**Outdoor security patrol robot**

**Who needs it, and why**
- Guard firms patrol car parks and business parks at night with too few people. They want a wheeled robot that patrols and shows a remote guard what it sees.
- Dealers sell and repair it, so drives and lamps must come out with hand tools while the cameras stay in place.

**Getting about**
- 1.5 m/s on level paths; slopes up to 8 degrees
- Passes an 800 mm gate; turns round in a lane 1.7 m wide
- Ground clearance at least 100 mm; mass at most 120 kg
- One person can push a dead robot aside

**Seeing**
- Carries a zoom and a thermal camera module, up to 0.5 kg each
- Their eye height is at least 1,350 mm when raised, and can be changed by at least 200 mm within 15 s
- At most 1,550 mm tall when lowered, for the van
- Looks all round without unwinding, half a turn in 4 s; from 40 degrees down to 80 up

**Power**
- 48 V; an eight-hour shift per charge at an average of 190 W
- Recharges within 6 hours, switched off, at our existing 8 A dock. The robot backs on to it: two poles 58 mm apart with a pilot contact between them, 286 mm above the ground.

**People and weather**
- Slows near people, stops when it touches one, and has emergency stops within reach
- A shove on the cameras must not break their drives
- Works in rain and wheel spray

**Making it**
- 200 a year
- Build cost at most €9,000; all tooling together at most €30,000
- We are a sheet-metal and machine shop with one welder, and we mould no plastics ourselves.

## Design

**Turning in a lane without tearing the tyres**

I size everything for 120 kg, the most the brief allows. On 8 degrees the weight pulls back with 1,177 N x sin 8 = 164 N, and rolling adds about 24 N. On 424 mm tyres that is 188 x 0.212 / 2 = 20 N m a wheel.

A steered axle is the familiar layout. With a 515 mm wheelbase and 45 degrees of lock, its front corner sweeps a radius of about 1.15 m, so it needs a 2.3 m lane. Four driven wheels would turn on the spot, but they scrub. At a friction of 0.7, turning takes 0.7 x 1,177 x 0.257 = 212 N m about the vertical, or 37 N m a wheel over a 607 mm track. I therefore drive two front wheels, steer by their speed difference, and trail two bought casters. The farthest point at the tail is then about 723 mm from the turning centre.

Each wheel has a 400 W servo with a 30:1 gearbox: 1.27 x 30 x 0.9 = 34 N m. At 90 rpm the robot does 2.0 m/s. Two straight gearmotors, about 296 mm long each, do not fit in the 416 mm between the drive plates, so right-angle gearboxes let the motors stand upright.

The wheel centre lies 89 mm outside the frame. Carried on the gearbox's own 14 mm shaft, a 432 N wheel load with 0.7 of it sideways would give about 102 N m of bending, or 380 MPa. A separate 42CrMo4 axle in two 6205 bearings, 30 mm between centres, carries the wheel instead. The outer bearing sees about 3 kN, well inside its static rating of 7.8 kN. Axles and housings are turned, and the 10 inch scooter wheels are bought.

The spring brakes give 0.9 x 30 = 27 N m a wheel, or 255 N at the ground. I estimate the centre of mass 150 mm behind the axle and 460 mm up. Even at 100 kg the tail lifts only at 981 x 150 / 460 = 320 N, so the casters stay down. A key-locked handle on the tail opens both brakes for pushing.

**Raising the cameras**

A fixed mast could reach the eye height but cannot change it. A ball screw could run back under the head's weight and need a brake. A Tr16x4 screw has a lead angle of 5.2 degrees, under the 5.9 degree friction angle of a bronze nut at 0.1, so it holds without power at rest. Whether it creeps on rough ground is to be tested; if so, the motor needs a brake. The worm gearmotor gives 1 N m, hence 2π x 1 x 0.33 / 0.004 = 518 N, against some 16 kg of moving mast and head. At 300 rpm it travels 20 mm/s.

The moving tube is a 6063 extrusion, 101.6 mm across, with three vee ways outside and four screw ribs inside. A plain round tube would need a separate key against twisting; here the die gives the ways. Three acetal gibs are set up to them by screws. At full height the gibs and the piston's guide band are 178 mm apart. A 200 N side push at the eye line, about what tips the robot sideways, bends the tube with 200 x 0.553 = 110 N m, under 6 MPa. Play matters more than strength, so the gibs are adjustable.

**A head that people will push**

Endless pan needs a slip ring, so the pan shaft is hollow. Both axes use a NEMA 17 stepper, a single-start worm and a 55-tooth bronze wheel: 0.22 x 55 x 0.37 = 4.5 N m. Tilt needs about 0.5 N m for two 0.5 kg modules sitting 55 mm ahead of the axis. Pan needs about 0.4 N m in a 20 m/s wind on one housing. A belt drive would be simpler, but it would sag whenever the power is cut; the worm, less than half efficient at 0.37, holds.

A worm cannot be pushed back, so a shove would go into the teeth. Each wheel therefore sits in a slip clutch set to 6 N m. A hand on a housing, 137 mm out, slips the pan at 44 N. The home magnet is keyed to the shaft, so home stays true after a slip.

The pan bearings, tilt shaft and neck need a stiff, closed body. Camera ring, pan base and T-shaped body are investment cast in A356, with their mating faces, windows and threads machined. Their cores must leave through open ends, which suits a ring, a cup and a T. The camera housings are extruded, with screw ribs and sled grooves in the section. A wiper clears the zoom window.

**A body without expensive tools**

The €30,000 for tooling decides the shell. An injection mould for a deck cover 644 mm wide and over 700 mm long would, I judge, take all of it. The cover is vacuum formed in ABS over one raised tool, with 3 degrees of draft and 11 mm edges. The other main panels are 1.9 mm 5052 sheet, laser-cut and bent where needed, and screwed on. That leaves our one welder the frame of 28.6 mm S235 tube and a few mast and post joints. Ribbed ASA strips, sawn from extrusions, take the scuffs.

The 18 kg battery lies low behind the axle on a door in the belly. The lidar stands on a post ahead of the mast. The mast hides about 34 degrees behind it when raised and 39 when lowered, which the tail sonars watch at close range.

**Stopping for people**

Lidar and sonars slow the robot to 0.3 m/s within 1.5 m of anything and to 0.08 m/s within 0.3 m. A rubber safety edge on the bumper then brakes both drives, but still lets the robot back off. It is 694 mm long: one of 546 mm, a little wider than the nose, would leave the outer 74 mm of each tyre's front bare. Two stop buttons on the tail and one on the deck open a safety relay. It ramps the drives down, then closes the brakes and drops the drive contactor.

**Wires, assembly and repair**

The 48 V supply passes a key isolator and fuses to the drives and to a 24 V converter. Four boards of our own share out power and run the lamps, lift and head. The mast cable is coiled inside the push tube, above a guard that keeps it off the screw. Power and signals go on through the slip ring, and fine wires cross the tilt axis inside its hollow shaft.

The frame is welded and coated first. Drives, casters, mast and electronics trays follow, then panels, bumper, wheels and battery. The deck is lowered over the mast, and the head, built and adjusted on the bench, goes on with four M8 bolts. To reach drives and lamps, a dealer unplugs the edge, takes off bumper and lidar post, raises the deck 25 mm and draws the slotted bonnet forward off its bushes.

**Check against the brief**

- Speed: met, 2.0 m/s. Slope: met, 20 N m needed of 34, and a grip of 188 / 723 = 0.26 of 0.7.
- Gate: met, 695 mm wide. Lane: met, 1.45 m.
- Clearance: met under the body, 134 mm at the door's screw heads. Beside their wheels, the caster forks reach down to 87 mm. That misses 100 mm: 250 mm casters with the same 18 mm of fork below the axle give 125 - 18 = 107 mm. Their tops stand 250 - 210 = 40 mm higher, so the caster deck and skirts must rise too, with cutouts round the tail sonars and the dock contacts, which stay at 286 mm.
- Mass: met on paper as drawn. I planned for 100 kg; adding up the pieces gives an estimate of 109 kg, still to be weighed. The remedies miss 120 kg: scaled up from today's 2.8 kg, four 250 mm casters weigh 4 x 2.8 x (250 / 210)³ = 18.9 kg in place of 5.6. That makes 122 kg before nose, scanner, edges and any larger battery. Casters of a lighter class than today's 150 kg and a lighter frame must win it back.
- Pushing a dead robot: brakes release; the force is to be tested.
- Camera modules: met, 0.5 kg each. Eye height: met, 1,503 mm raised.
- Height change: met, 230 mm in 11.5 s. Lowered height: met, 1,398 mm at the worst tilt.
- View: met, endless pan, 45 degrees down to 90 up. Half a turn takes 3 s plus ramps, to be tested.
- Shift: met on paper by a new, warm pack; 190 W x 8 h = 1,520 Wh of 1,920. Aged to 80% it holds 1,536, and frost takes more, so a larger pack or earlier replacement must be settled before release. Supply: met, 48 V.
- Dock: contacts met, 58 mm apart round the pilot and 286 mm up. Recharge: 40 Ah / 8 A = 5 h, with the final taper to be tested.
- Slowing near people: to be tested. Emergency stops: met by the deck's button, 616 mm up, within ISO 13850's 600 to 1,700 mm, and at most 419 mm in from a tyre's side; the tail's two, at 440 mm, are extra.
- Stopping on touch: met only at the 0.08 m/s creep, by estimate, and to be tested. Down 8 degrees, 120 x 0.08² / (2 x (255 - 164)) = 4.2 mm of braking and 3 mm to trip leave 6.8 mm, or 85 ms, for reaction. Missed at patrol speed: if lidar and sonars both miss someone, the robot outruns the edge's 14 mm of give. A safety laser scanner certified for outdoor use must stop it before contact, seeing 120 x 1.5² / (2 x (255 - 164)) = 1.48 m ahead down 8 degrees, plus reaction; that strains the €9,000. Missed too beyond the bumper: its edge covers the fronts of the tyres, but their outer faces, the sides and the tail have none. Edges must guard these too, clear of the dock contacts, with backing and turning slowed to suit their give. None of the remedies in this list or below it is in the model that follows yet; scanner, side and tail edges, both pairs of casters, the battery's capacity and the added weight hold up its release.
- Shove on the cameras: clutches fitted, to be tested.
- Rain and spray: to be tested.
- Repair: met for lamps and servo drives. Taking a wheel's gearmotor out through the front is to be tested.
- Volume: the processes suit 200 a year.
- Build and tooling cost: not costed; both need quotes before release. Sheet panels, the formed deck, bought wheels and wax-pattern castings serve them.

Two weak spots remain. With the mast up and the brakes on, a forward push of 981 x 150 / 1,503 = 98 N at the head tips the robot on the level, and about 55 N down 8 degrees, because no wheel stands ahead of the axle. I took that for the tight turn, but two sprung casters with hard stops must stand ahead of the axle: from 200 mm on, the push is at least 981 x 350 / 1,503 = 228 N on the level and about 184 N down the slope. To swivel clear of the drive tyres, which reach 212 mm ahead, they need a longer nose, and its turn in the lane must be checked. And changing the battery is workshop work, with ramps and a lift table, because the pack sits low in the belly. The front casters will have to come off first, as they stand in its way out.

design.py (build123d, millimetres) builds the pieces and their assembly, and ends with product, the parts list, where each made piece names the folder of its shop programs. Its other words: bodies: what moves as one, the first standing still; joins: how the copies of a body hold; joints: a tree, each at 0 in the pose drawn; stops: copies that meet at the end of a range; couples: gears, screws, belts and cables; rolls: how it runs on the floor; cables: drawn only; order: each copy with the way it comes from, and how far; show: about six seconds of the product at work; along: threaded on before the wire is fixed; yearly: how many are made in a year; spec: the ratings, loads, sizes and flows of such a product; drives: what moves each axis; tools: tool points with their payload; unit: two parts of one bought reducer or screw; harnesses: wires and cables with their ends, holds and runs, cut to length. Part 1 of 5:

FILE: design.py
"""Outdoor patrol robot: two driven wheels, two casters, a lifting mast, a camera ring and a pan-tilt head."""
from functools import cache
from math import atan2, cos, degrees, dist, pi, radians, sin, sqrt, tan, acos

from build123d import *


UP, DOWN, LEFT, RIGHT, AFT, FORE = (0, 0, 1), (0, 0, -1), (1, 0, 0), (-1, 0, 0), (0, 1, 0), (0, -1, 0)
SIDES = (-1, 1)  # the robot's right, then its left
ADD, CUT, KEEP = Mode.ADD, Mode.SUBTRACT, Mode.INTERSECT
PITCH = {2: 0.4, 2.5: 0.45, 3: 0.5, 4: 0.7, 5: 0.8, 6: 1.0, 8: 1.25, 10: 1.5}  # ISO 261 coarse
CLEAR = {2: 2.4, 2.5: 2.9, 3: 3.4, 4: 4.5, 5: 5.5, 6: 6.6, 8: 9, 10: 11}  # ISO 273 medium
THIN, SKIN, STOUT, DECKING, PLATE, SLAB, HEAVY = 1.21, 1.9, 3.04, 3.42, 4.76, 6.35, 9.53  # stock gauges
CLINCH, RIVET_NUT = {3: 4.2, 4: 5.4, 5: 6.4}, {4: 6, 6: 9}  # shanks of self-clinching nuts and of rivet nuts
GASKET, GASKET_SET, FOAM, FOAM_SET, SPACER_D = 1, 0.8, 2.8, 2, 7  # free and squeezed
TIGHT_BORE, TIGHT_SHAFT, EASY_SHAFT = -0.02, 0.01, -0.01  # bearing seats N7, k5 and g6, for bearings with C3 clearance

# ---- Body
TUB_X, TAIL_Y, BELLY_Z, BELLY_X, SKIRT_Z, SKIRT_Y = 250, 655, 140, 218, 215, 428
NOSE_X, NOSE_Y, NOSE_LOW, NOSE_TOP, CHIN_Y = 252, -267, 213, 380, -182
BONNET_Z, BONNET_END, KNEE_Y, FLOOR_SEAM = 515, 90, -111, -140
BROW_X, BROW_END, BROW_RUN, BROW_DROP = 322, 43, 106, 27
VENTS, VENT_PITCH, VENT_W, VENT_L = 6, 51, 28, 68
SPLASH_X, SPLASH_GAP = 143, 10
LAMP_X, LAMP_Z, LAMP_D, LAMP_THREAD = 181, 278, 60, 50
NOSE_SONAR_X, NOSE_SONAR, SLIM_SONAR = 117, (56, 50), (54, 30)  # screw patterns
SIDE_SONAR_AT, HANDLE_AT, HANDLE = (451, 312), (533, 410), (68, 42)
HATCH, HATCH_Z, HATCH_LAP, HATCH_PITCH = (210, 140), 395, 16, 80
STOP_AT, KEY_AT, FAN_AT, TAIL_SONAR_AT, CHARGE_Z = (231, 440), (153, 440), (154, 365), (135, 290), 286
ISOLATOR_DEPTH, RELEASE_DEPTH, LOUVRE_T, DRAIN_AT, DRAIN_D = 45, 50, 2, (150, -40), 7
DECK_STOP_AT, PANEL_HOLE = (72, 203), 22.5  # the third stop button stands behind the mast; IEC 60947-5-1, 22 mm
AXLE_WAY, AXLE_BOOT, SLIDE_GAP, SLIDE_HEAD, SEAL_WASHER_T = 48, (102, 81, 27), 0.2, 1, 1.5
DECK_Z, DECK_EDGE_Z, DECK_WALL, DECK_R, DECK_DRAFT = 590, 569, 4, 11, 3
CROWN_X, CROWN_FRONT, CROWN_REAR, DECK_END, DECK_CORNER = 195, 135, 620, 664, 58
BROW_LINE, DECK_TOE, DECK_CHEEK_Y = (140, -26, 583), (112, -68), 28
DECK_HEM = [(45, 483), (523, 483), (600, 508)]  # lower edge of the skirt, y and z
SOFFIT_X, SOFFIT_CORNER, TAB_X = BROW_X - DECK_WALL - 2, 52, 102
RIB_PITCH, RIB_BASE, RIB_HIGH = 11.2, 2.5, 5.5
NOSE_STRIP, CORNER_STRIP, NOSE_RIBS, CORNER_RIBS, SIDE_RIBS = 496, 274, 6, 4, 7
ANTENNA_AT, ANTENNA_L, STROBE_AT, GNSS_Y, ROUTER_Y = (160, 356), 648, (117, 532), 401, 251
WHIP_Y, WHIP_L, WHIP_THREAD, STROBE_FOOT = 460, 112, 12, (164, 88, 14)
STRAP_YS, STRAP_SCREW_Z = (166, 450), 533
BEARER_YS, BEARER_X, BEARER_FLANGE = (194, 506, 590), 185, 20
BUMPER_L, BUMPER_Y, BUMPER_Z, BUMPER_BOX, ARM_X = 694, -274, 157, (19.05, 44.45), 171  # as long as the robot is wide over its tyres
EDGE_X, LEAD_HOLE, END_CAP_T = 40, 12, 2  # the safety edge's lead leaves here, and its M8 plug passes these holes
BULKHEAD_X, BULKHEAD_THREAD, BULKHEAD_ENDS, EDGE_PLUG_L = (VENTS - 1) / 2 * VENT_PITCH, 12, (-20, 3), 30  # behind the last vent
EDGE_DROP, EDGE_FOOT, EDGE_RAIL = 6, 4.5, [(0, 14), (-9, 14), (-9, 9), (-7.5, 9), (-7.5, 12), (-2, 12)]  # half of the C rail
LIDAR_Y, PEDESTAL_X, PEDESTAL_Z, PEDESTAL_TOP, POST_D, POST_L = -179, 68, 512, 6, 95.25, 175
POST_SEAT, POST_SEAT_L = 90, 13

# ---- Frame
TUBE, TUBE_WALL, TUBE_R, RAIL_X = 28.575, 2, 3, 200
HALF = TUBE / 2
FRAME_X, FRAME_LOW, FRAME_TOP, FRAME_END = RAIL_X + HALF, BELLY_Z + 2 * SKIN, BONNET_Z - 2 * SKIN, TAIL_Y - SKIN
FRONT_POST, MID_POST, REAR_POST = -89, 318, FRAME_END - HALF
FRAME_FRONT, STEP_Y, SILL_TOP = FRONT_POST - HALF, MID_POST + HALF, FRAME_LOW + TUBE
CASTER_X, CASTER_Y, CASTER_Z, CASTER_D, TRAIL, CASTER_POSE = 190, 515, 258, 210, 50, 195
CASTER_TOP, CHANNEL_Z = CASTER_Z + DECKING, 435
CROSS_L, POST_HEIGHT, TOP_RAIL_L = 2 * RAIL_X - TUBE, FRAME_TOP - TUBE - SILL_TOP, FRAME_END - FRAME_FRONT
REAR_RAIL_L, REAR_POST_L = FRAME_END - STEP_Y, FRAME_TOP - CASTER_TOP - 2 * TUBE
BEARER_H = DECK_Z - DECK_WALL - FOAM_SET - FRAME_TOP - SKIN
BATTERY, BATTERY_Y, BATTERY_WAY, DOOR = (360, 256, 120), 169, (368, 264), (424, 292)
TRAY, TRAY_Y, MOUNT_H, STANDOFF_H = (364, 284), 480, 20, 15
CHASSIS_BOARD, POWER_BOARD, HEAD_BOARD, PAN_BOARD, BOARD_BORE, BOARD_T, BOARD_RIM = (150, 100), (130, 108), (100, 100), (80, 80), 16, 1.6, 5

# ---- Wheels; turned profiles are (diameter, z[, chamfer]), and z runs outward from the frame's side
AXLE_Z, TYRE_D, TYRE_W, RIM_D, TYRE_OUT, SPOKES, TREADS = 212, 424, 88, 280, 89, 8, 36
GEARBOX_PCD, CAP_PCD = 70, 62  # 60 mm planetary flange: pilot 50, shaft 14
AXLE_HOUSING = [(50.05, -5.5, 0.5), (59.7, -5.5, 0.5), (59.7, 0), (82, 0, 0.5), (82, 40, 1), (72, 40), (72, 70, 0.5), (52 + TIGHT_BORE, 70, 0.5), (52 + TIGHT_BORE, 23), (45, 23), (45, -1.5), (50.05, -1.5)]
AXLE_CAP = [(45, 68), (51.9, 68, 0.4), (51.9, 70), (72, 70, 0.5), (72, 77, 1), (45, 77, 0.5)]
AXLE = [(0, 31), (14.02, 31), (14.02, 0, 0.5), (31, 0, 0.5), (31, 23), (25 + TIGHT_SHAFT, 23), (25 + TIGHT_SHAFT, 68), (24.97, 69), (24.97, 114, 1), (0, 114)]
INNER_SPACER = [(25.1, 0, 0.4), (32, 0, 0.5), (32, 15, 0.5), (25.1, 15, 0.4)]
OUTER_SPACER = [(45, 0), (51.9, 0, 0.5), (51.9, 15, 0.5), (45, 15)]
SOCKET_KEY = (5, 9.3, 21)  # DIN 6885 keyway for 14: width, reach from the axis, length
SOCKET_RELIEF = (19.5, 3)  # the keyway runs out into this groove: diameter, width
KEY, KEY_Z, KEY_SEAT, HUB_Z = (25, 8, 7), 98.5, 8.5, (83, 115)  # DIN 6885 A

# ---- Mast
MAST_Y, LIFT, PIPE_WALL = 63, 230, 3.175
FOOT_Z, FOOT_D, FOOT_PCD = CHANNEL_Z + DECKING, 200, 170
MAST_D, MAST_TOP, COVER_D, COVER_Z, GUIDE_TOP = 127, 942, 139.7, 708, 957
MAST_L, COVER_L = MAST_TOP - FOOT_Z - HEAVY, GUIDE_TOP - COVER_Z
GUIDE_BORE, MAST_BORE, COVER_BORE = 110, 121.6, COVER_D - 2 * PIPE_WALL
COLLAR_Z, COLLAR_D, COLLAR_SEAT, COLLAR_H, SEAL_T = 574, 168, 168.3, 74, 5
COLLAR = [(160, 0), (COLLAR_D, 0, 0.5), (COLLAR_D, 17), (157, COLLAR_H, 0.5), (146, COLLAR_H), (146, 68)]
PUSH_D, PUSH_WALL, PUSH_Z, PUSH_L, PUSH_PCD = 101.6, 2.5, 785, 402, 88
VEE_APEX, VEE_TIP, VEE_PLAY = 55.5, 54, 0.05  # three 90 degree ways along the push tube, from its axis
GIB_FACE, GIB_BACK, GIB_W, GIB_H, GIB_DIMPLE, GIB_SEAT = 51.5, 59.5, 24, 12, 2, -12.5
GIB_THREAD, GIB_PITCH, GIB_PLAY = 6, 12, 0.06  # a screw stands behind each flank of the vee; the play is at each side in the pocket
BAND_GROOVE, GUIDE_BAND = (118.5, -17.5, 10), (1.5, 9.7)  # bearing tape, 0.1 under the honed bore
PIPE_R, PIPE_D, PIPE_T, PIPE_L, PIPE_SEAT, NUT_PCD, BLOCK_PCD = 38, 12.7, 1.2, 362, -12, 38, 44
PIPE_SOCKET = [(9, PIPE_SEAT - 2, 0.8), (19, PIPE_SEAT - 2, 0.5), (19, 0), (PIPE_D + 0.2, 0, 0.5), (PIPE_D + 0.2, PIPE_SEAT), (9, PIPE_SEAT)]
MAST_CABLE, BUSH_LIP = 4.6, 2
GUIDE = [(GUIDE_BORE, -40, 1), (MAST_BORE - 0.15, -40, 1), (MAST_BORE - 0.15, -15), (COVER_BORE - 1.2, -15), (COVER_BORE - 1.2, 0, 1), (GUIDE_BORE, 0, 1)]
PISTON = [(28.1, -25, 0.5), (MAST_BORE - 1, -25, 1), (MAST_BORE - 1, 0, 1), (28.1, 0, 0.5)]
LIFT_BLOCK = [(26, -18), (56, -18, 0.5), (56, 0, 0.5), (32 + TIGHT_BORE, 0, 0.5), (32 + TIGHT_BORE, -10), (26, -10)]
SLEEVE_Z, SLEEVE = 936, [(155.6, 0), (162, 0, 0.5), (162, 239, 0.5), (155.6, 239)]
RING_Z, RING_FLAT, RING_CORNER, RING_BORE, RING_PCD, FLOOR = 1190, 88, 58, 166, 153, 5
RING_BASE = [(0, -3), (145, -3), (145, -6), (152, -9.5), (152, -15, 1), (162.1, -15), (162.1, -37), (165, -37), (182, -19), (182, 0), (RING_BORE - 0.1, 0), (RING_BORE - 0.1, FLOOR, 0.5), (0, FLOOR)]
SEAL_BAND, SEAL_BORE = (RING_BORE - 2, 9), [(RING_BORE + 1.4, 0), (RING_BORE, 1.2), (RING_BORE, FLOOR)]  # cast small, and bored to H8 with a 30 degree lead-in for the O-ring
WINDOW_Z, WINDOW_D, PORT_D, WINDOW_T, MIC_Z = 38, 36, 28, 2.5, 14
FLARE_Z, FLANGE_Z, RING_H, FLANGE, HEAD_BOLTS, RING_DRAIN = 84, 110, 143, 182, 138, 22

# ---- Head
PAN_POSE, TILT_POSE, WIPER_POSE = 10, 2, 155
BASE_FOOT, BASE_FOOT_T, BASE_D, BASE_BORE, BASE_H, BASE_ROOF, BOSS_Z = 172, 7, 161, 152, 56, 50, 28
BASE_Z, BASE_CORNER, HEAD_SEAT, HEAD_WASHER = RING_Z + RING_H - BASE_FOOT_T, 14, BASE_FOOT + 1, (16, 8.4, 1.6)
SEAT_DEPTH = BASE_FOOT_T + GASKET_SET
RING_GROOVE, COVER_GROOVE, SHAFT_GROOVES = (162.9, 1.2, 2.5), (153.6, 1.2, 2), [(17.6, -86, 2), (17.6, 84, 2)]  # O-rings squeezed 20 to 22%: diameter, z, width
TILT_Z, SEAM_Z, TABLE_Z, TABLE_D, BAND_D, BAND_BORE, NECK_D, NECK_BORE = 1503, 1380, 1388, 162.6, 171, 163, 159, 149
BARREL_D, BARREL_BORE, BARREL_X, BARREL_STEP, COVER_X, COVER_SEAT, COVER_PCD = 163, 153, 84, 4, 76, 156, 139
COVER_MOUTH, COVER_LEAD = COVER_SEAT + 1, 0.9  # the mouth clears the cover's O-ring, and a cone this long leads it into the seat
CLUTCH_SEAT, CLUTCH_PITCH, CLUTCH_THREAD_L, CLUTCH_END, CLUTCH_D, PAN_WHEEL_Z, TILT_WHEEL_Z = 30, 1, 8.5, 20, 39, -57, -42  # each shaft's seat is threaded M30 x 1 at its end
JOURNAL, KEYWAY = CLUTCH_SEAT - 0.03, (3.04, 13.3, 5)  # width, floor, and start from the wheel's middle
ROTOR_END, COUPLING, COUPLING_Z, COUPLING_GRIP = -69, (12, 7, 34), -21, 11.5  # a silicone tube turns the slip ring's rotor; 17 of it are free to bend
PAN_SHAFT = [(23.5, PAN_WHEEL_Z - CLUTCH_END, 0.5), (JOURNAL, PAN_WHEEL_Z - CLUTCH_END, 0.7), (JOURNAL, -53), (35 + EASY_SHAFT, -53, 0.3), (35 + EASY_SHAFT, -6), (38, -6), (38, -2), (43.8, -2, 0.5),
             (43.8, SLAB), (69, SLAB), (69, 13, 0.5), (COUPLING_GRIP, 13, 0.5), (COUPLING_GRIP, 4), (23.5, 0.4)]
CLIP_GROOVE = (33, -32.6, 1.6)  # DIN 471 groove for 35: diameter, z, width
BOSS_BORE = 43
PAN_SEAT = [(47.8, BASE_H), (47 + TIGHT_BORE, BASE_H - 0.4), (47 + TIGHT_BORE, BOSS_Z + 3), (BOSS_BORE, BOSS_Z + 3)]  # for two 6807 bearings
PAN_SPACER = [(43, 0), (46.9, 0, 0.4), (46.9, 11, 0.4), (43, 11)]
PAN_SLEEVE = [(35.1, 0, 0.8), (38.8, 0), (42, 2), (42, 9), (38.8, 11), (35.1, 11, 0.8)]  # between the inner rings; the spacer centres it for the shaft
TILT_RANGE, WAVE_GAP, WAVE_FREE = (-45, 90), 0.55, 0.8  # the wave washer preloads both tilt bearings
STOP_PIN_D, STOP_SLOT, STOP_DEPTH = 4, 5, 3
TILT_SHAFT = [(12, -100, 0.3), (19.97, -100, 0.5), (19.97, -73), (20 + EASY_SHAFT, -72), (20 + EASY_SHAFT, -65), (23.5, -65), (23.5, -49), (34, -49, 0.5), (34, -46), (JOURNAL, -46),
              (JOURNAL, TILT_WHEEL_Z + CLUTCH_END, 0.7), (23.5, TILT_WHEEL_Z + CLUTCH_END), (23.5, 65 - WAVE_GAP), (20 + EASY_SHAFT, 65 - WAVE_GAP), (20 + EASY_SHAFT, 72), (19.97, 73), (19.97, 100, 0.5), (12, 100, 0.3)]
SIDE_COVER = [(32 + TIGHT_BORE, -11, 0.5), (102, -11, 0.5), (102, 0), (155.9, 0, 0.5), (155.9, 8, 0.5), (58, 8), (58, 3), (28, 3, 0.4), (28, -4), (32 + TIGHT_BORE, -4)]
TILT_HUB = [(20.02, -8, 0.8), (56, -8, 0.5), (56, -GASKET_SET), (34.6, -GASKET_SET), (34.6, 12, 0.5), (20.02, 12, 0.5)]
HUB_PCD, HUB_HOLE, DRIVER_WAY, SHAFT_PCD, RETAINER_PCD, SLIP_PCD, BRIDGE_DROP = 44, 35, 8.5, 57, 54, 35, 45
MODULE, TEETH, BACKLASH, WORM_D, WORM_X, WORM_Z, WHEEL_W, WHEEL_SLOT = 0.8, 55, 0.06, 12, 28.05, 23, 8, 11
LEAD_ANGLE = degrees(atan2(MODULE, WORM_D))
LEAD, WHEEL_D = round(pi * MODULE / cos(radians(LEAD_ANGLE)), 3), MODULE * TEETH / cos(radians(LEAD_ANGLE))
WORM_ROOT, WORM_TIP, WORM_GAP = WORM_D - 2.5 * MODULE, WORM_D + 2 * MODULE, 0.55
WORM = [(0, -21.8), (4.99, -21.8, 0.3), (4.99, -14), (6.8, -14), (6.8, -8), (WORM_TIP, -8, 2), (WORM_TIP, 8), (12, 8), (12, 19.5, 0.3), (5.02, 19.5, 0.3), (5.02, 8.5), (0, 8.5)]
WORM_RELIEF = (9.6, 8, 3)
HOME_ANGLE = 45  # the magnet meets its switch just above the lower tilt stop, so home is always sought downward
WHEEL_TIP, FLANK_STOCK = WHEEL_D + 2 * MODULE, 0.2  # what roughing leaves on each flank for the throating hob
WORM_WHEEL = [(CLUTCH_SEAT, -4, 0.3), (WHEEL_TIP, -4), (WHEEL_TIP, 4), (CLUTCH_SEAT, 4, 0.3)]
# Slip clutch: a wave spring of 1500 N squeezes the greased wheel between the shaft's shoulder and a keyed ring; the nut is set to slip at 6 N m
PRESSURE_RING_T, CLUTCH_SPRING, CLUTCH_NUT_T = 7, (CLUTCH_D, 30.5, 2.5), 6
PRESSURE_RING = [(CLUTCH_SEAT + 0.05, 0, 0.3), (CLUTCH_D, 0, 0.3), (CLUTCH_D, PRESSURE_RING_T, 0.3), (CLUTCH_SEAT + 0.05, PRESSURE_RING_T, 0.3)]
CLUTCH_NUT = [(CLUTCH_SEAT, 0, 0.2), (CLUTCH_D, 0, 0.3), (CLUTCH_D, CLUTCH_NUT_T, 0.3), (CLUTCH_SEAT, CLUTCH_NUT_T, 0.2)]
NEMA, NEMA_HOLES, NEMA_PILOT, MOTOR_FACE, MOTOR_L = 42, 31, 22, 22.5, 34  # NEMA 17
BRACKET_FOOT, BRACKET_WALL, BRACKET_POST = (20, 50, -21, MOTOR_FACE, 0, 4.5), (8.5, 50, 18.5, MOTOR_FACE, 0, 44), (20, 40, -21, -15, 0, 31)
EYE_X, POD_D, POD_X, POD_WALL, POD_SIDE, POD_REAR, POD_FRONT, BEZEL_T, RIB_AT = 137, 108, 49, 3, 4.5, -101, 89, 9, (41, 71)
GLASS_D, GLASS_X, GLASS_T, APERTURE, SLED_Y, WIPER_Y, WIPER_L = 96, 43, 3, 44, -29, -37, 70
PANE_D, SLED_X, SLED_WAY, SLED_LIP = 50, 40, 2.2, (36, 2)
TUBE_REAR, TUBE_FRONT, WIPER_SWEEP = POD_REAR + GASKET_SET, POD_FRONT - GASKET_SET, 105  # the sweep clears the whole lens
GLASS_SEAT = (GLASS_D + 1, GLASS_X + 0.5)
ZOOM_PANE_T = 4  # the wiped pane stands 1 proud, so that the blade touches nothing else
BLADE_T, BLADE_SPAN, BLADE_PIVOT, CARRIER_W = 3, (13, 61), 37, 8.2
WIPER_HUB_D, WIPER_HUB_Z = 14, (2, 12.5)
WIPER_HUB = [(0, WIPER_HUB_Z[0]), (WIPER_HUB_D, WIPER_HUB_Z[0], 0.5), (WIPER_HUB_D, WIPER_HUB_Z[1], 0.3), (0, WIPER_HUB_Z[1])]
LEAF_T, LEAF_R, LEAF_KNEE, LEAF_DIP, LEAF_FREE = 0.3, 1.2, 9, 4, 5  # the arm is bent 5 degrees further than it sits: 2.4 at the pivot, 1 N on the blade
VISOR_R, VISOR_START, VISOR_END, VISOR_REAR, VISOR_FRONT, VISOR_RAKE = 58, 40, 140, -108, 84, 0.45


# ======== Places
def spot(point, way=UP, x=None):
    """A place whose z axis points the given way."""
    return Location(Plane(origin=point, z_dir=way, x_dir=x))


def polar(r, angle):
    return r * cos(radians(angle)), r * sin(radians(angle))


def circle_of(d, count, z=0, way=UP, start=45):
    return [spot((*polar(d / 2, start + 360 * i / count), z), way, LEFT) for i in range(count)]


def radial(r, count, z, start=45):
    return [spot((*polar(r, a), z), (*polar(1, a), 0), (*polar(1, a + 90), 0)) for a in (start + 360 * i / count for i in range(count))]


def grid_of(w, l, z=0, way=UP):
    return [spot((x, y, z), way, LEFT) for x in sorted({-w / 2, w / 2}) for y in sorted({-l / 2, l / 2})]


def within(frames, places):
    return [f * p for f in (frames if isinstance(frames, list) else [frames]) for p in places]


def raised(places, by):
    return [p * Pos(0, 0, by) for p in places]


def behind(places, by):
    """The same places on the far side of a wall, facing the other way."""
    return [p * spot((0, 0, -by), DOWN, LEFT) for p in places]


def seen_from(frame, places):
    return within(frame.inverse(), places)


def leg(plane, corners, i):
    """The face of one leg of a bent sheet: x along the leg, y along the bends, the metal under it."""
    a, b = (plane.from_local_coords(c) for c in corners[i:i + 2])
    return Plane(origin=a, x_dir=b - a, z_dir=(b - a).cross(plane.z_dir))


def board_holes(size, z=0):
    return grid_of(size[0] - 2 * BOARD_RIM, size[1] - 2 * BOARD_RIM, z)


HOME = Location()
BONNET_LINE = [(BONNET_END, BONNET_Z), (KNEE_Y, BONNET_Z), (NOSE_Y, NOSE_TOP), (NOSE_Y, NOSE_LOW), (CHIN_Y, BELLY_Z + SKIN), (FLOOR_SEAM, BELLY_Z + SKIN)]
SLOPE, CHIN = leg(Plane.YZ, BONNET_LINE, 1), leg(Plane.YZ, BONNET_LINE, 3)
DECK_FACE = leg(Plane.YZ, [BROW_LINE[1:], (DECK_TOE[1], BONNET_Z)], 0)
DECK_SIDES = [spot((s * BROW_X, 0, BONNET_Z), (s * cos(radians(DECK_DRAFT)), 0, sin(radians(DECK_DRAFT))), (0, s, 0)) for s in SIDES]
WHEELS = [spot((s * FRAME_X, 0, AXLE_Z), (s, 0, 0), UP) for s in SIDES]
CASTERS = [Pos(s * CASTER_X, CASTER_Y, CASTER_Z) for s in SIDES]
FORKS = [c * Rot(0, 0, CASTER_POSE) for c in CASTERS]
CASTER_AXLE = spot((0, TRAIL, CASTER_D / 2 - CASTER_Z), LEFT, AFT)
SILLS = [Pos(s * RAIL_X, 0, FRAME_LOW + HALF) for s in SIDES]
TOP_RAILS = [Pos(s * RAIL_X, FRAME_FRONT, FRAME_TOP - HALF) for s in SIDES]
REAR_POSTS = [Pos(s * RAIL_X, REAR_POST, CASTER_TOP + TUBE) for s in SIDES]
TAIL = spot((0, TAIL_Y, 0), AFT, RIGHT)
DECK = Pos(0, 0, DECK_Z)
WHIP, DECK_STOP = DECK * Pos(0, WHIP_Y), DECK * Pos(*DECK_STOP_AT)
DOOR_TOP = Pos(0, BATTERY_Y, BELLY_Z)
TRAY_TOP = Pos(0, TRAY_Y, CASTER_TOP + MOUNT_H + STOUT)
DRIVE_TRAY = spot((0, FRAME_FRONT - STOUT, 270), FORE, LEFT)
BUMPER = Pos(0, BUMPER_Y - BUMPER_BOX[0] / 2, BUMPER_Z)
PEDESTAL = Pos(0, LIDAR_Y, PEDESTAL_Z)
POST = PEDESTAL * Pos(0, 0, PLATE)
LIDAR = POST * Pos(0, 0, POST_L + 8)
POST_PLUG = [(6.6, -20), (POST_SEAT - 0.2, -20, 0.5), (POST_SEAT - 0.2, -8), (112, -8, 1), (112, 0, 0.5), (6.6, 0)]
LIDAR_CAP = [(112.2, 73, 0.5), (123, 73, 0.5), (123, 108, 1.5), (87.5, 108), (87.5, 103), (112.2, 103)]
FOOT, MAST_TUBE, COVER_TUBE, GUIDE_AT, PUSH, RING, BASE = (Pos(0, MAST_Y, z) for z in (FOOT_Z, FOOT_Z + HEAVY, COVER_Z, GUIDE_TOP, PUSH_Z, RING_Z, BASE_Z))
CARRIER = RING * Pos(0, 0, FLOOR)
PAN_DRIVE = BASE * spot((0, 0, BOSS_Z), DOWN, LEFT)
SLIP_RING, PAN_BOARD_AT = PAN_DRIVE * Pos(0, 0, BRIDGE_DROP + STOUT), Rot(0, 0, 45)
TABLE = Pos(0, MAST_Y, TABLE_Z) * Rot(0, 0, PAN_POSE)
HEAD = Pos(0, MAST_Y, TILT_Z) * Rot(0, 0, PAN_POSE)
TILT = HEAD * Rot(-TILT_POSE, 0, 0)
SIDE_COVERS = [HEAD * spot((s * COVER_X, 0, 0), (s, 0, 0), UP) for s in SIDES]
TILT_DRIVE = HEAD * spot((-COVER_X + 11, 0, 0), LEFT, AFT) * Rot(0, 0, 41)
TILT_AXLE = TILT * spot((0, 0, 0), LEFT, DOWN)
TILT_HUBS = [TILT * spot((s * (EYE_X - POD_X), 0, 0), (s, 0, 0), DOWN) for s in SIDES]
WORM_DRIVES = [PAN_DRIVE, TILT_DRIVE]
WORM_AXIS = spot((WORM_X, 0, WORM_Z), AFT, UP)
WORMS = within(WORM_DRIVES, [WORM_AXIS])
WORM_WHEELS = [TABLE * spot((0, 0, PAN_WHEEL_Z), DOWN, RIGHT), TILT_AXLE * Pos(0, 0, TILT_WHEEL_Z)]
PRESSURE_RINGS = raised(WORM_WHEELS, WHEEL_W / 2)
CLUTCH_NUTS = raised(PRESSURE_RINGS, PRESSURE_RING_T + CLUTCH_SPRING[2])
PODS = [TILT * spot((s * EYE_X, 0, 0), FORE, LEFT) for s in SIDES]
POD_TUBES = [PODS[0], PODS[1] * Rot(0, 0, 180)]
WIPER = PODS[0] * Pos(0, WIPER_Y, POD_FRONT + BEZEL_T - GLASS_T + ZOOM_PANE_T) * Rot(0, 0, WIPER_POSE)
LAMPS = [spot((s * LAMP_X, NOSE_Y, LAMP_Z), FORE, LEFT) for s in SIDES]
NOSE_SONARS = [spot((s * NOSE_SONAR_X, NOSE_Y, LAMP_Z), FORE, LEFT) for s in SIDES]
SIDE_SONARS = [spot((s * TUB_X, *SIDE_SONAR_AT), (s, 0, 0), UP) for s in SIDES]
HANDLES = [spot((s * TUB_X, *HANDLE_AT), (s, 0, 0), (0, s, 0)) for s in SIDES]
STOPS, KEYS, FANS, TAIL_SONARS = ([Pos(-s * x, z) for s in SIDES] for x, z in (STOP_AT, KEY_AT, FAN_AT, TAIL_SONAR_AT))
RELEASE, ISOLATOR = behind(within(TAIL, KEYS), SKIN)
ANTENNAS, STROBES = ([Pos(s * x, y) for s in SIDES] for x, y in (ANTENNA_AT, STROBE_AT))
RING_CAMERAS = radial(58, 4, WINDOW_Z - FLOOR, -90)
BRAKE_LEVER, BRAKE_ANCHOR = (spot((x, 0, -142), LEFT, UP) for x in (165, 115))  # on the gearmotor

# Cased units with two ears: length between the ears, width, height, and their places on their tray
EAR = 2
CASES = {"Computer": (110, 140, 55), "Safety relay": (112, 24, 70), "Contactor": (50, 44, 55), "Converter": (100, 58, 32),
         "Servo drive": (110, 90, 36), "Brake resistor": (56, 28, 15), "Speaker": (70, 70, 45), "Video hub": (50, 56, 18)}
ON_TRAY = {"Computer": [Pos(-86, -66) * Rot(0, 0, 90)], "Safety relay": [Pos(18, -66) * Rot(0, 0, 90)], "Contactor": [Pos(75, -96) * Rot(0, 0, 90)],
           "Converter": [Pos(90, 92)]}
ON_DRIVE_TRAY = {"Servo drive": [Pos(s * 120, 0) for s in SIDES], "Speaker": [HOME], "Brake resistor": [Pos(s * 44, -66) * Rot(0, 0, 90 - 90 * s) for s in SIDES]}
VIDEO_HUB = Pos(0, -12, SKIN)
CHASSIS_AT, POWER_AT = Pos(-86, 68), Pos(107, 1)


def ears(name):
    return grid_of(CASES[name][0] + 12, 0, EAR)


# Hole patterns, each in the frame of the piece that it is named for
TRAY_SCREWS = [p for name, at in ON_TRAY.items() for p in within(at, ears(name))]
DRIVE_SCREWS = [p for name, at in ON_DRIVE_TRAY.items() for p in within(at, ears(name))]
TRAY_MOUNTS, DRIVE_TRAY_HOLES = grid_of(TRAY[0] - 22, TRAY[1] - 22), grid_of(2 * RAIL_X, 80)
TRAY_STANDOFFS = within(CHASSIS_AT, board_holes(CHASSIS_BOARD)) + within(POWER_AT, board_holes(POWER_BOARD))
CASTER_HOLES, BATTERY_FEET = grid_of(80, 105), grid_of(BATTERY[0] - 30, BATTERY[1] - 40, 0, DOWN)
FLOOR_SCREWS = [spot((s * RAIL_X, y, BELLY_Z), DOWN, LEFT) for s in SIDES for y in (-155, -120, 14, 322)]
DOOR_HOLES = [DOOR_TOP * spot((s * RAIL_X, y, 0), DOWN, LEFT) for s in SIDES for y in (-108, 0, 108)]
BONNET_SCREWS = [Pos(s * RAIL_X, y, BONNET_Z) for s in SIDES for y in (15, 70)]
SOFFIT_SCREWS = [spot((s * (TUB_X + SOFFIT_X) / 2, y, FRAME_TOP), DOWN) for s in SIDES for y in STRAP_YS]
STRAP_SCREWS = [Pos(s * RAIL_X, y, FRAME_TOP + SKIN + STOUT) for s in SIDES for y in STRAP_YS]
SIDE_SCREWS = [Pos(s * RAIL_X, y, FRAME_TOP + SKIN) for s in SIDES for y in BEARER_YS]
TAIL_SCREWS = [Pos(-s * RAIL_X, z) for s in SIDES for z in (320, 460)]
HATCH_SCREWS = within(Pos(0, HATCH_Z), grid_of(HATCH[0] + HATCH_LAP, HATCH[1] - 30) + grid_of(HATCH_PITCH, HATCH[1] + HATCH_LAP))
FAN_SCREWS, FAN_SLOTS, CHARGE_SCREWS = grid_of(50, 50), [Pos(0, 8 * i) for i in range(-2, 3)], grid_of(104, 0)
TAIL_NUTS = HATCH_SCREWS + within(Pos(0, CHARGE_Z), CHARGE_SCREWS)
CHIN_SCREWS = [Location(CHIN) * Pos(along, s * (ARM_X - 13)) for s in SIDES for along in (60, 90)]
RAIL_SCREWS = [spot((s * x, BUMPER_Y, BUMPER_Z - EDGE_DROP), FORE, LEFT) for s in SIDES for x in (192, 212)]
SPLASH, SPLASH_HOLE = Location(CHIN) * Pos(0, 0, -SKIN) * Rot(180, 0, 0), Pos(56, -BULKHEAD_X, SPLASH_GAP + SKIN)
BULKHEAD = behind([SPLASH * SPLASH_HOLE], SKIN)[0]
EDGE = Pos(0, -BUMPER_BOX[0] / 2, -EDGE_DROP)
EDGE_LEAD, *EDGE_SCREWS = (EDGE * spot((x, 0, 0), FORE, LEFT) for x in (EDGE_X, -323, -249, -83, 83, 249, 323))
DECK_FRONT_SCREWS = [Location(DECK_FACE) * Pos(67, s * 85) for s in SIDES]
DECK_SIDE_SCREWS = [side * Pos(s * y, STRAP_SCREW_Z - BONNET_Z) for s, side in zip(SIDES, DECK_SIDES) for y in STRAP_YS]
STROBE_HOLES, GNSS_HOLES, ROUTER_HOLES = grid_of(110, 0, 0, DOWN), grid_of(90, 0, 0, DOWN), grid_of(92, 70)
POST_SCREWS, PLUG_SCREWS, LIDAR_PINS = circle_of(112, 4, start=0), radial(POST_D / 2, 4, -14), grid_of(0, 88.9)
GUIDE_SCREWS, COVER_SCREWS = radial(MAST_D / 2, 3, -28, 30), radial(COVER_D / 2, 3, -7.5, 30)
VEES, PIPE_SCREW = [Rot(0, 0, 90 + 120 * i) for i in range(3)], spot((0, PIPE_D / 2 + 4, -6.5), AFT)
GIBS, GIB_SCREWS = raised(VEES, GIB_SEAT), [spot((GIB_BACK, s * GIB_PITCH / 2, GIB_H / 2), LEFT) for s in SIDES]
RING_SCREWS, CAMERA_HOLES = circle_of(RING_PCD, 4, start=22.5), [Pos(-14, -14), Pos(14, 14)]
NECK_SCREWS = grid_of(129, 56, 0, DOWN)
BRACKET_HOLES, SWITCH_HOLE, BRIDGE_HOLES = [Pos(44, -8), Pos(44, 7)], Pos(37, -18, BRACKET_POST[5]), [Pos(-14, -38), Pos(-14, 38)]
BRACKET_PIN, STOP_PIN = Pos(44, 14.5), spot((HUB_PCD / 2, 0, TILT_HUB[0][1]), DOWN)
MOTOR_SCREWS = within(WORM_AXIS, grid_of(NEMA_HOLES, NEMA_HOLES, BRACKET_WALL[2], DOWN))
POD_SIDE_AT = spot((POD_X, 0, 0), LEFT, AFT)
VISOR_HOLES = [spot((-POD_X, 0, z), RIGHT, AFT) for z in (-76, 6)]
SLED_HOLES = [spot((s * 14, -12, POD_REAR), DOWN, LEFT) for s in SIDES]
BLOCK_HOLES = [spot((s * 12.5, SLED_Y, 52), FORE, LEFT) for s in SIDES]

DRIVER_WAYS, ROOF_WAY = behind(within(POD_SIDE_AT, circle_of(HUB_PCD, 4)), 2 * POD_X), Pos(-NECK_SCREWS[0].position.length, 0, BASE_H)

# Nuts in thin walls, by thread and by the copy that carries them
PRESS_NUTS = {
    3: {"Bonnet-1": within(NOSE_SONARS, grid_of(*NOSE_SONAR, -SKIN, DOWN)), "Tail panel-1": within(within(TAIL, TAIL_SONARS), grid_of(*SLIM_SONAR, -SKIN, DOWN)),
        **{f"{hand} side panel-1": within(sonar, grid_of(*SLIM_SONAR, -SKIN, DOWN)) for hand, sonar in zip(("Right", "Left"), SIDE_SONARS)},
        **{f"Sled-{n}": behind(within(pod, SLED_HOLES), SKIN) for n, pod in enumerate(PODS, 1)}},
    4: {"Tail panel-1": behind(within(TAIL, TAIL_NUTS), SKIN), "Bonnet-1": behind(DECK_FRONT_SCREWS, DECK_WALL + SKIN),
        "Electronics tray-1": behind(within(TRAY_TOP, TRAY_SCREWS), EAR + STOUT), "Drive tray-1": behind(within(DRIVE_TRAY, DRIVE_SCREWS), EAR + STOUT),
        **{f"Deck strap-{i + 1}": behind(DECK_SIDE_SCREWS[i::2], DECK_WALL + STOUT) + behind(SOFFIT_SCREWS[i::2], SKIN + STOUT) for i in (0, 1)}},
    5: {"Right bumper arm-1": behind(RAIL_SCREWS[:2], STOUT), "Left bumper arm-1": behind(RAIL_SCREWS[2:], STOUT)},
}
IN_TUBES = {4: {"Sill": raised(FLOOR_SCREWS, -2 * SKIN), "Top rail": raised(BONNET_SCREWS, -2 * SKIN) + raised(STRAP_SCREWS, -SKIN - STOUT) + raised(SIDE_SCREWS, -SKIN),
                "Front post": raised(within(DRIVE_TRAY, DRIVE_TRAY_HOLES), -STOUT), "Rear post": raised(within(TAIL, TAIL_SCREWS), -SKIN)},
            6: {"Sill": raised(DOOR_HOLES, -2 * SKIN)}}
RIVET_NUTS = {m: {f"{tube}-{n}": [p for p in places if s * p.position.X > 0] for tube, places in tubes.items() for n, s in enumerate(SIDES, 1)} for m, tubes in IN_TUBES.items()}
RIVET_NUTS[4]["Bumper rail-1"] = within(BUMPER, EDGE_SCREWS)

# Tie mounts of the looms: the copy that each is stuck to, and its place, x along the cable
TIE_MOUNT_H, LANES = 4, {"drive 1": -177, "nose": -163, "lidar": -149, "bus": -135, "speaker": -121, "drive 2": 122, "edge": 150}
TIE_PITCH = (MID_POST - FRONT_POST) / 3
TIE_MOUNTS = {
    **{f"{lane}, {i}": (f"Cable shelf-{1 if x < 0 else 2}", spot((x, MID_POST - i * TIE_PITCH, CHANNEL_Z + THIN), UP, FORE)) for lane, x in LANES.items() for i in range(4)},
    **{f"{lane}, middle": ("Cross tube-5", spot((x, MID_POST, CHANNEL_Z - TUBE), DOWN, FORE)) for lane, x in (("lift", 40), ("mast", 0), ("pack", 135), ("gauge", -170))},
    **{f"{lane}, front": ("Mast channel-1", spot((x, y, CHANNEL_Z), DOWN, FORE)) for lane, x, y in (("lift", 45, 172), ("mast", 0, 220))},
    **{f"side {n}": (f"Rear rail-{n}", spot((s * RAIL_X, 530, CASTER_TOP + TUBE), UP, FORE)) for n, s in enumerate(SIDES, 1)},
    **{name: ("Cross tube-6", spot((x, FRAME_END - TUBE, FRAME_TOP - HALF), FORE, along)) for name, x, along in (("stops", 50, RIGHT), ("strobes", -70, LEFT))},
    "bus, across": ("Cross tube-2", spot((0, FRAME_FRONT, CHANNEL_Z - HALF), FORE, LEFT)),
    "deck stop": ("Mast channel-1", spot((DECK_STOP_AT[0], MID_POST - 10, FOOT_Z), UP, FORE)),
}

# Mouths of the plugs: width, height, depth
PLUGS = {"JST GH 2": (3.8, 4.2, 3), "JST GH 4": (6.2, 4.2, 3), "JST PH 2": (5.8, 4.5, 4.5), "JST PH 4": (9.8, 4.5, 4.5), "JST PH 10": (21.8, 4.5, 4.5),
         "JST XH 2": (7.3, 5.7, 5), "JST XH 3": (9.8, 5.7, 5), "JST XH 4": (12.3, 5.7, 5), "JST XH 5": (14.8, 5.7, 5), "JST XH 6": (17.3, 5.7, 5), "JST XH 7": (19.8, 5.7, 5),
         "JST XH 8": (22.3, 5.7, 5), "JST XH 10": (27.3, 5.7, 5), "JST VH 3": (11.8, 8.5, 7), "Micro-Fit 2x3": (9.9, 6.9, 6),
         "Mini-Fit 2x1": (9.6, 5.4, 9), "Mega-Fit 2x3": (18.4, 13, 11), "XT30": (10.2, 5.2, 6), "XT60": (15.5, 8.2, 8), "XT90": (21, 10, 10), "RJ45": (13.5, 13, 13), "SMA": (8, 8, 4)}
COLLAR_OUT = 2
# The sockets of bought units, each in its unit's frame
SOCKETS = {
    "Computer": {"bus": ("Micro-Fit 2x3", Pos(40, 20, 55)), "router": ("RJ45", Pos(0, 0, 55)), "lidar": ("RJ45", Pos(-38, 45, 55)),
                 "can": ("JST XH 3", Pos(-38, 10, 55)), "audio": ("JST XH 2", Pos(-38, -25, 55))},
    "Safety relay": {"supply": ("Micro-Fit 2x3", Pos(44, 0, 70)), "stops": ("JST PH 4", Pos(23, 0, 70)), "drives": ("JST XH 7", Pos(0, 0, 70)), "coil": ("JST XH 4", Pos(-24, 0, 70)),
                     "edge": ("JST PH 2", Pos(-45, 0, 70))},
    "Contactor": {"coil": ("JST XH 4", Pos(0, 14, 55))},
    "Battery": {"power": ("XT60", Pos(135, 80, BATTERY[2])), "data": ("JST XH 3", Pos(-150, 80, BATTERY[2]))},
    "Converter": {"in": ("XT30", Pos(35, 0, 32)), "out": ("Mini-Fit 2x1", Pos(-35, 0, 32))},
    "Servo drive": {"supply": ("XT60", spot((-42, 45, 18), AFT, LEFT)), "control": ("JST XH 10", spot((-16, 45, 18), AFT, LEFT)), "resistor": ("XT30", spot((0, -45, 18), FORE, LEFT)),
                    "motor": ("Mega-Fit 2x3", spot((12, 45, 18), AFT, LEFT)), "encoder": ("Micro-Fit 2x3", spot((40, 45, 18), AFT, LEFT))},
    "Speaker": {"in": ("JST XH 2", spot((-20, 35, 20), AFT, LEFT))},
    "Gearmotor": {"motor": ("Mega-Fit 2x3", spot((118, 0, -74), UP, AFT)), "encoder": ("Micro-Fit 2x3", spot((170, 0, -74), UP, AFT))},
    "Lift motor": {"in": ("JST XH 6", spot((23, 0, -36), LEFT, AFT))},
    "Headlamp": {"in": ("JST XH 2", spot((0, 0, -28), DOWN, LEFT))},
    "Nose sonar": {"in": ("JST PH 4", spot((14, 0, -18), DOWN, AFT))},
    "Slim sonar": {"in": ("JST PH 4", spot((14, 0, -18), DOWN, AFT))},
    "Stop button": {"in": ("JST PH 4", spot((0, 0, -36), DOWN, LEFT))},
    "Brake release": {"in": ("JST PH 4", Pos(0, -22, 36))},
    "Fan": {"in": ("JST PH 2", spot((0, 0, -20), DOWN, LEFT))},
    "Charge block": {"in": ("JST VH 3", spot((0, 6, -8), DOWN, LEFT))},
    "Strobe base": {"in": ("JST XH 2", spot((0, 0, 0), DOWN, LEFT))},
    "Satellite antenna": {"in": ("SMA", spot((0, 0, 0), DOWN, LEFT))},
    "Rod antenna": {"in": ("SMA", spot((0, 0, -14), DOWN, LEFT))},
    "Whip antenna": {"in": ("SMA", spot((0, 0, -11), DOWN, LEFT))},
    "Router": {"lan": ("RJ45", spot((-30, 20, -30), DOWN, LEFT)), **{n: ("SMA", spot((x, 44, -20), AFT, LEFT)) for n, x in (("right", -38), ("sky", -12), ("whip", 12), ("left", 38))}},
    "Lidar base": {"in": ("RJ45", spot((25, 0, 0), DOWN, LEFT))},
    "Video hub": {"mast": ("JST XH 8", Pos(0, 6, 18)), "head": ("JST PH 10", Pos(0, -8, 18)), "lamps": ("JST GH 2", Pos(18, -22, 18)), "1": ("JST GH 4", Pos(0, -22, 18)),
                  "2": ("JST GH 4", Pos(19, 6, 18) * Rot(0, 0, 90)), "3": ("JST GH 4", Pos(14, 22, 18)), "4": ("JST GH 4", Pos(-19, 6, 18) * Rot(0, 0, 90))},
    "Ring camera": {"in": ("JST GH 4", spot((0, 4, 0), DOWN, LEFT))},
    "Infrared lamp": {"in": ("JST GH 2", spot((0, 0, -14), DOWN, LEFT))},
    "Stepper": {"in": ("JST PH 4", spot((NEMA / 2, 0, MOTOR_FACE + 26), LEFT, AFT))},
    "Home switch": {"in": ("JST GH 2", Pos(-11, -1, 5))},
    "Zoom block": {"in": ("JST GH 4", spot((-8, 0, 20), DOWN, LEFT))},
    "Thermal core": {"in": ("JST GH 4", spot((8, 0, 28), DOWN, LEFT))},
    "Wiper motor": {"in": ("JST GH 2", spot((0, WIPER_Y - 1, 40), DOWN, LEFT))},
}


# ======== Features, used inside a BuildPart
def block(x0, x1, y0, y1, z0, z1, r=0, mode=ADD, on=Plane.XY):
    prism([(x0, y0, r), (x1, y0, r), (x1, y1, r), (x0, y1, r)], z0, z1, mode, on)


def pad(w, l, z0, z1, r=0, mode=ADD, at=(HOME,)):
    for place in at:
        block(-w / 2, w / 2, -l / 2, l / 2, z0, z1, r, mode, Plane(place))


def outline(points):
    """A sketch through (x, y) or (x, y, corner radius)."""
    with BuildSketch() as sketch:
        Polygon(*[p[:2] for p in points], align=None)
        for x, y, r in (p for p in points if len(p) > 2 and p[2]):
            fillet(sketch.vertices().sort_by_distance((x, y, 0))[0], r)
    return sketch.sketch


def prism(shape, z0, z1, mode=ADD, on=Plane.XY):
    sketch = outline(shape) if isinstance(shape, list) else shape
    extrude(on.offset(z0) * sketch, z1 - z0, dir=on.z_dir, mode=mode)


def disc(d, z0, z1, mode=ADD, at=(HOME,)):
    with Locations(*raised(at, (z0 + z1) / 2)):
        Cylinder(d / 2, abs(z1 - z0), mode=mode)


def hexagon(flats, z0, z1, mode=ADD):
    prism([polar(flats / sqrt(3), 60 * i) for i in range(6)], z0, z1, mode)


def chamfered(profile):
    """The corners (radius, z) of a turned profile, with its chamfers cut."""
    corners, out = [Vector(p[0] / 2, p[1]) for p in profile], []
    for i, (corner, p) in enumerate(zip(corners, profile)):
        ends = (corners[i - 1], corners[(i + 1) % len(corners)])
        out += [corner + (end - corner).normalized() * p[2] for end in ends] if len(p) > 2 else [corner]
    return [(v.X, v.Y) for v in out]


def spun(points, mode=ADD):
    revolve(Plane.XZ * outline(points), Axis.Z, mode=mode)


def turned(profile, mode=ADD):
    spun(chamfered(profile), mode)


def drill(places, d, depth):
    disc(d, -depth, 0, CUT, places)


def clear(places, m, depth):
    drill(places, CLEAR[m], depth)


def tap(places, m, depth, blind=False):
    """Threads at their major diameter; a blind one has its core hole three pitches deeper."""
    drill(places, m, depth)
    if blind:
        drill(places, round(m - PITCH[m] + 0.01, 1), depth + 3 * PITCH[m])


def rivet_seats(copy, frame):
    """A tube's holes for its rivet nuts, spot-faced for their thin heads."""
    for m, hosts in RIVET_NUTS.items():
        if places := seen_from(frame, hosts.get(copy, [])):
            drill(places, RIVET_NUT[m] + 0.1, TUBE_WALL)
            drill(places, RIVET_NUT[m] + 1.2, 0.5)

def groove(d, z, width):
    turned([(d, z), (d + 8, z), (d + 8, z + width), (d, z + width)], CUT)


def in_groove(d, z, width):
    return Pos(0, 0, z + width / 2)


def bent(plane, corners, t, spans, r=None):
    """A bent sheet, the metal left of the line through the corners, inside radius r or t. Each leg spans (low, high) along the bends, or has rows (along, low, high)."""
    r, legs = r or t, [leg(plane, corners, i) for i in range(len(corners) - 1)]
    turns = [0, *(a.x_dir.get_signed_angle(b.x_dir, plane.z_dir) for a, b in zip(legs, legs[1:])), 0]
    backs = [(r + t if a > 0 else r) * tan(radians(abs(a) / 2)) for a in turns]
    spans = [s if isinstance(s, list) else [(0, *s), (1e4, *s)] for s in spans]
    for i, (face, rows) in enumerate(zip(legs, spans)):
        start, end = backs[i], dist(*corners[i:i + 2]) - backs[i + 1]
        rows = [(min(max(s, start), end), low, high) for s, low, high in rows]
        if end - start > 0.01:
            prism([(s, low) for s, low, _ in rows] + [(s, high) for s, _, high in rows[::-1]], -t, 0, on=face)
        if turn := turns[i + 1]:
            low, high = max(rows[-1][1], spans[i + 1][0][1]), min(rows[-1][2], spans[i + 1][0][2])
            edge = Face(Wire.make_polygon([face.from_local_coords((end, w, z)) for w, z in ((low, 0), (high, 0), (high, -t), (low, -t))]))
            revolve(edge, Axis(face.from_local_coords((end, 0, -r - t if turn > 0 else r)), plane.z_dir * turn), abs(turn))


def lip(root, out, metal, t, angle, length, span, r=None):
    """A flange on a sheet's edge at root: out leaves the edge, metal points into the sheet, and a positive angle folds that way."""
    back = ((r or t) + (t if angle > 0 else 0)) * tan(radians(abs(angle) / 2))
    x, y = polar(length, angle)
    root_span = span[0][1:] if isinstance(span, list) else span
    bent(Plane(origin=root, x_dir=out, z_dir=Vector(out).cross(Vector(metal))), [(0, 0), (back, 0), (back + x, y)], t, [root_span, span], r)


def box_tube(z0, z1, on=Plane.XY, size=(TUBE, TUBE)):
    pad(*size, z0, z1, TUBE_R, at=[Location(on)])
    pad(size[0] - 2 * TUBE_WALL, size[1] - 2 * TUBE_WALL, z0, z1, TUBE_R - TUBE_WALL, CUT, [Location(on)])


def ring(d, bore, z0, z1):
    disc(d, z0, z1)
    disc(bore, z0, z1, CUT)


def sockets(unit):
    for kind, place in SOCKETS.get(unit, {}).values():
        w, h, depth = PLUGS[kind]
        pad(w + 2.4, h + 2.4, 0, COLLAR_OUT, at=[place])
        pad(w + 0.4, h + 0.4, COLLAR_OUT - (depth if h < 8 else 3), COLLAR_OUT, mode=CUT, at=[place])  # large sockets: the mouth only


def flatted(d, x):
    """A circle with a flat on each side."""
    with BuildSketch() as sketch:
        Circle(d / 2)
        Rectangle(2 * x, 2 * d, mode=KEEP)
    return sketch.sketch


def ribbed(count):
    """The section of a ribbed strip, its back on y = 0."""
    points = [(count * RIB_PITCH, 0), (0, 0), (0, RIB_BASE)]
    for x in (i * RIB_PITCH for i in range(count)):
        points += [(x + 1, RIB_BASE), (x + 2, RIB_HIGH, 2), (x + RIB_PITCH - 2, RIB_HIGH, 2), (x + RIB_PITCH - 1, RIB_BASE)]
    return points + [(count * RIB_PITCH, RIB_BASE)]


def octagon(flat, diagonal, r):
    """Eight sides, at those distances from the middle by turns."""
    other = diagonal * sqrt(2) - flat
    return [(*tuple(Vector(flat, y).rotate(Axis.Z, a))[:2], r) for a in (0, 90, 180, 270) for y in (-other, other)]


# ======== Frame
def make_sill():
    with BuildPart() as p:
        box_tube(NOSE_Y, STEP_Y, Plane.ZX)
        split(bisect_by=Plane(SILLS[0].inverse() * Location(CHIN)).offset(-SKIN - SLAB), keep=Keep.BOTTOM)
        rivet_seats("Sill-1", SILLS[0])
    return p.part


def make_top_rail():
    with BuildPart() as p:
        box_tube(0, TOP_RAIL_L, Plane.ZX)
        rivet_seats("Top rail-1", TOP_RAILS[0])
    return p.part


def make_rear_rail():
    with BuildPart() as p:
        box_tube(0, REAR_RAIL_L, Plane.ZX)
    return p.part


def make_cross_tube():
    with BuildPart() as p:
        box_tube(-CROSS_L / 2, CROSS_L / 2, Plane.YZ)
    return p.part


def make_middle_post():
    with BuildPart() as p:
        box_tube(0, POST_HEIGHT)
    return p.part


def make_front_post():
    with BuildPart() as p:
        box_tube(0, POST_HEIGHT)
        rivet_seats("Front post-1", Pos(-RAIL_X, FRONT_POST, SILL_TOP))
    return p.part


def make_rear_post():
    with BuildPart() as p:
        box_tube(0, REAR_POST_L)
        rivet_seats("Rear post-1", REAR_POSTS[0])
    return p.part


def make_drive_plate():
    with BuildPart() as p:
        low, front = SILL_TOP - AXLE_Z, FRONT_POST + HALF
        prism([(front, low), (52, low), (52, 48, 15), (front, 48)], 0, SLAB)
        disc(60, 0, SLAB, CUT)
        clear(circle_of(GEARBOX_PCD, 4, SLAB), 5, SLAB)
    return p.part


def make_chin_plate():
    with BuildPart() as p:
        block(-30, 30, -14, FRAME_X - ARM_X + 13, 0, SLAB, 2)
        tap(grid_of(30, 0, SLAB), 6, SLAB)
    return p.part


def make_caster_deck():
    with BuildPart() as p:
        block(-TUB_X + 3, TUB_X - 3, STEP_Y - TRAY_Y, FRAME_END - TRAY_Y, 0, DECKING, 2)
        clear(within([Pos(s * CASTER_X, CASTER_Y - TRAY_Y, DECKING) for s in SIDES], CASTER_HOLES), 10, DECKING)
        clear(raised(TRAY_MOUNTS, DECKING), 5, DECKING)
    return p.part


def make_mast_channel():
    with BuildPart() as p:
        bent(Plane.XZ, [(-112, 32), (-112, 0), (112, 0), (112, 32)], DECKING, [(MAST_Y - MID_POST - 6, MAST_Y - FRONT_POST + 6)] * 3)
        disc(104, 0, DECKING, CUT)
        block(-26, 26, -122, 0, 0, DECKING, 8, CUT)
        clear(circle_of(FOOT_PCD, 6, DECKING, start=0), 8, DECKING)
    return p.part


def make_cable_shelf():
    with BuildPart() as p:
        block(-35, 35, FRONT_POST - 8, MID_POST + 8, 0, THIN, 3)
    return p.part


def make_battery_door():
    """With the robot on 150 mm ramps, a low lift table under the door takes the pack's weight and lets it down 200; unplugged, it rolls out ahead, 60 under the bumper."""
    with BuildPart() as p:
        pad(*DOOR, -STOUT, 0, 8)
        clear(seen_from(DOOR_TOP, behind(DOOR_HOLES, 0)) + behind(BATTERY_FEET, 0), 6, STOUT)
    return p.part


def make_door_seal():
    with BuildPart() as p:
        pad(BATTERY_WAY[0] + 5, 12, 0, FOAM)
    return p.part


def make_lidar_shelf():
    with BuildPart() as p:
        block(-63, 63, -63, FRAME_FRONT - LIDAR_Y, -SLAB, 0, 6)
        drill([HOME], 76, SLAB)
        tap(POST_SCREWS, 4, SLAB)
    return p.part


# ======== Body panels, drawn in body coordinates
def sonar_seat(places, pattern):
    pad(pattern[0] - 7, pattern[1] - 7, -SKIN, 0, 2, CUT, places)
    drill(within(places, grid_of(*pattern)), CLINCH[3], SKIN)
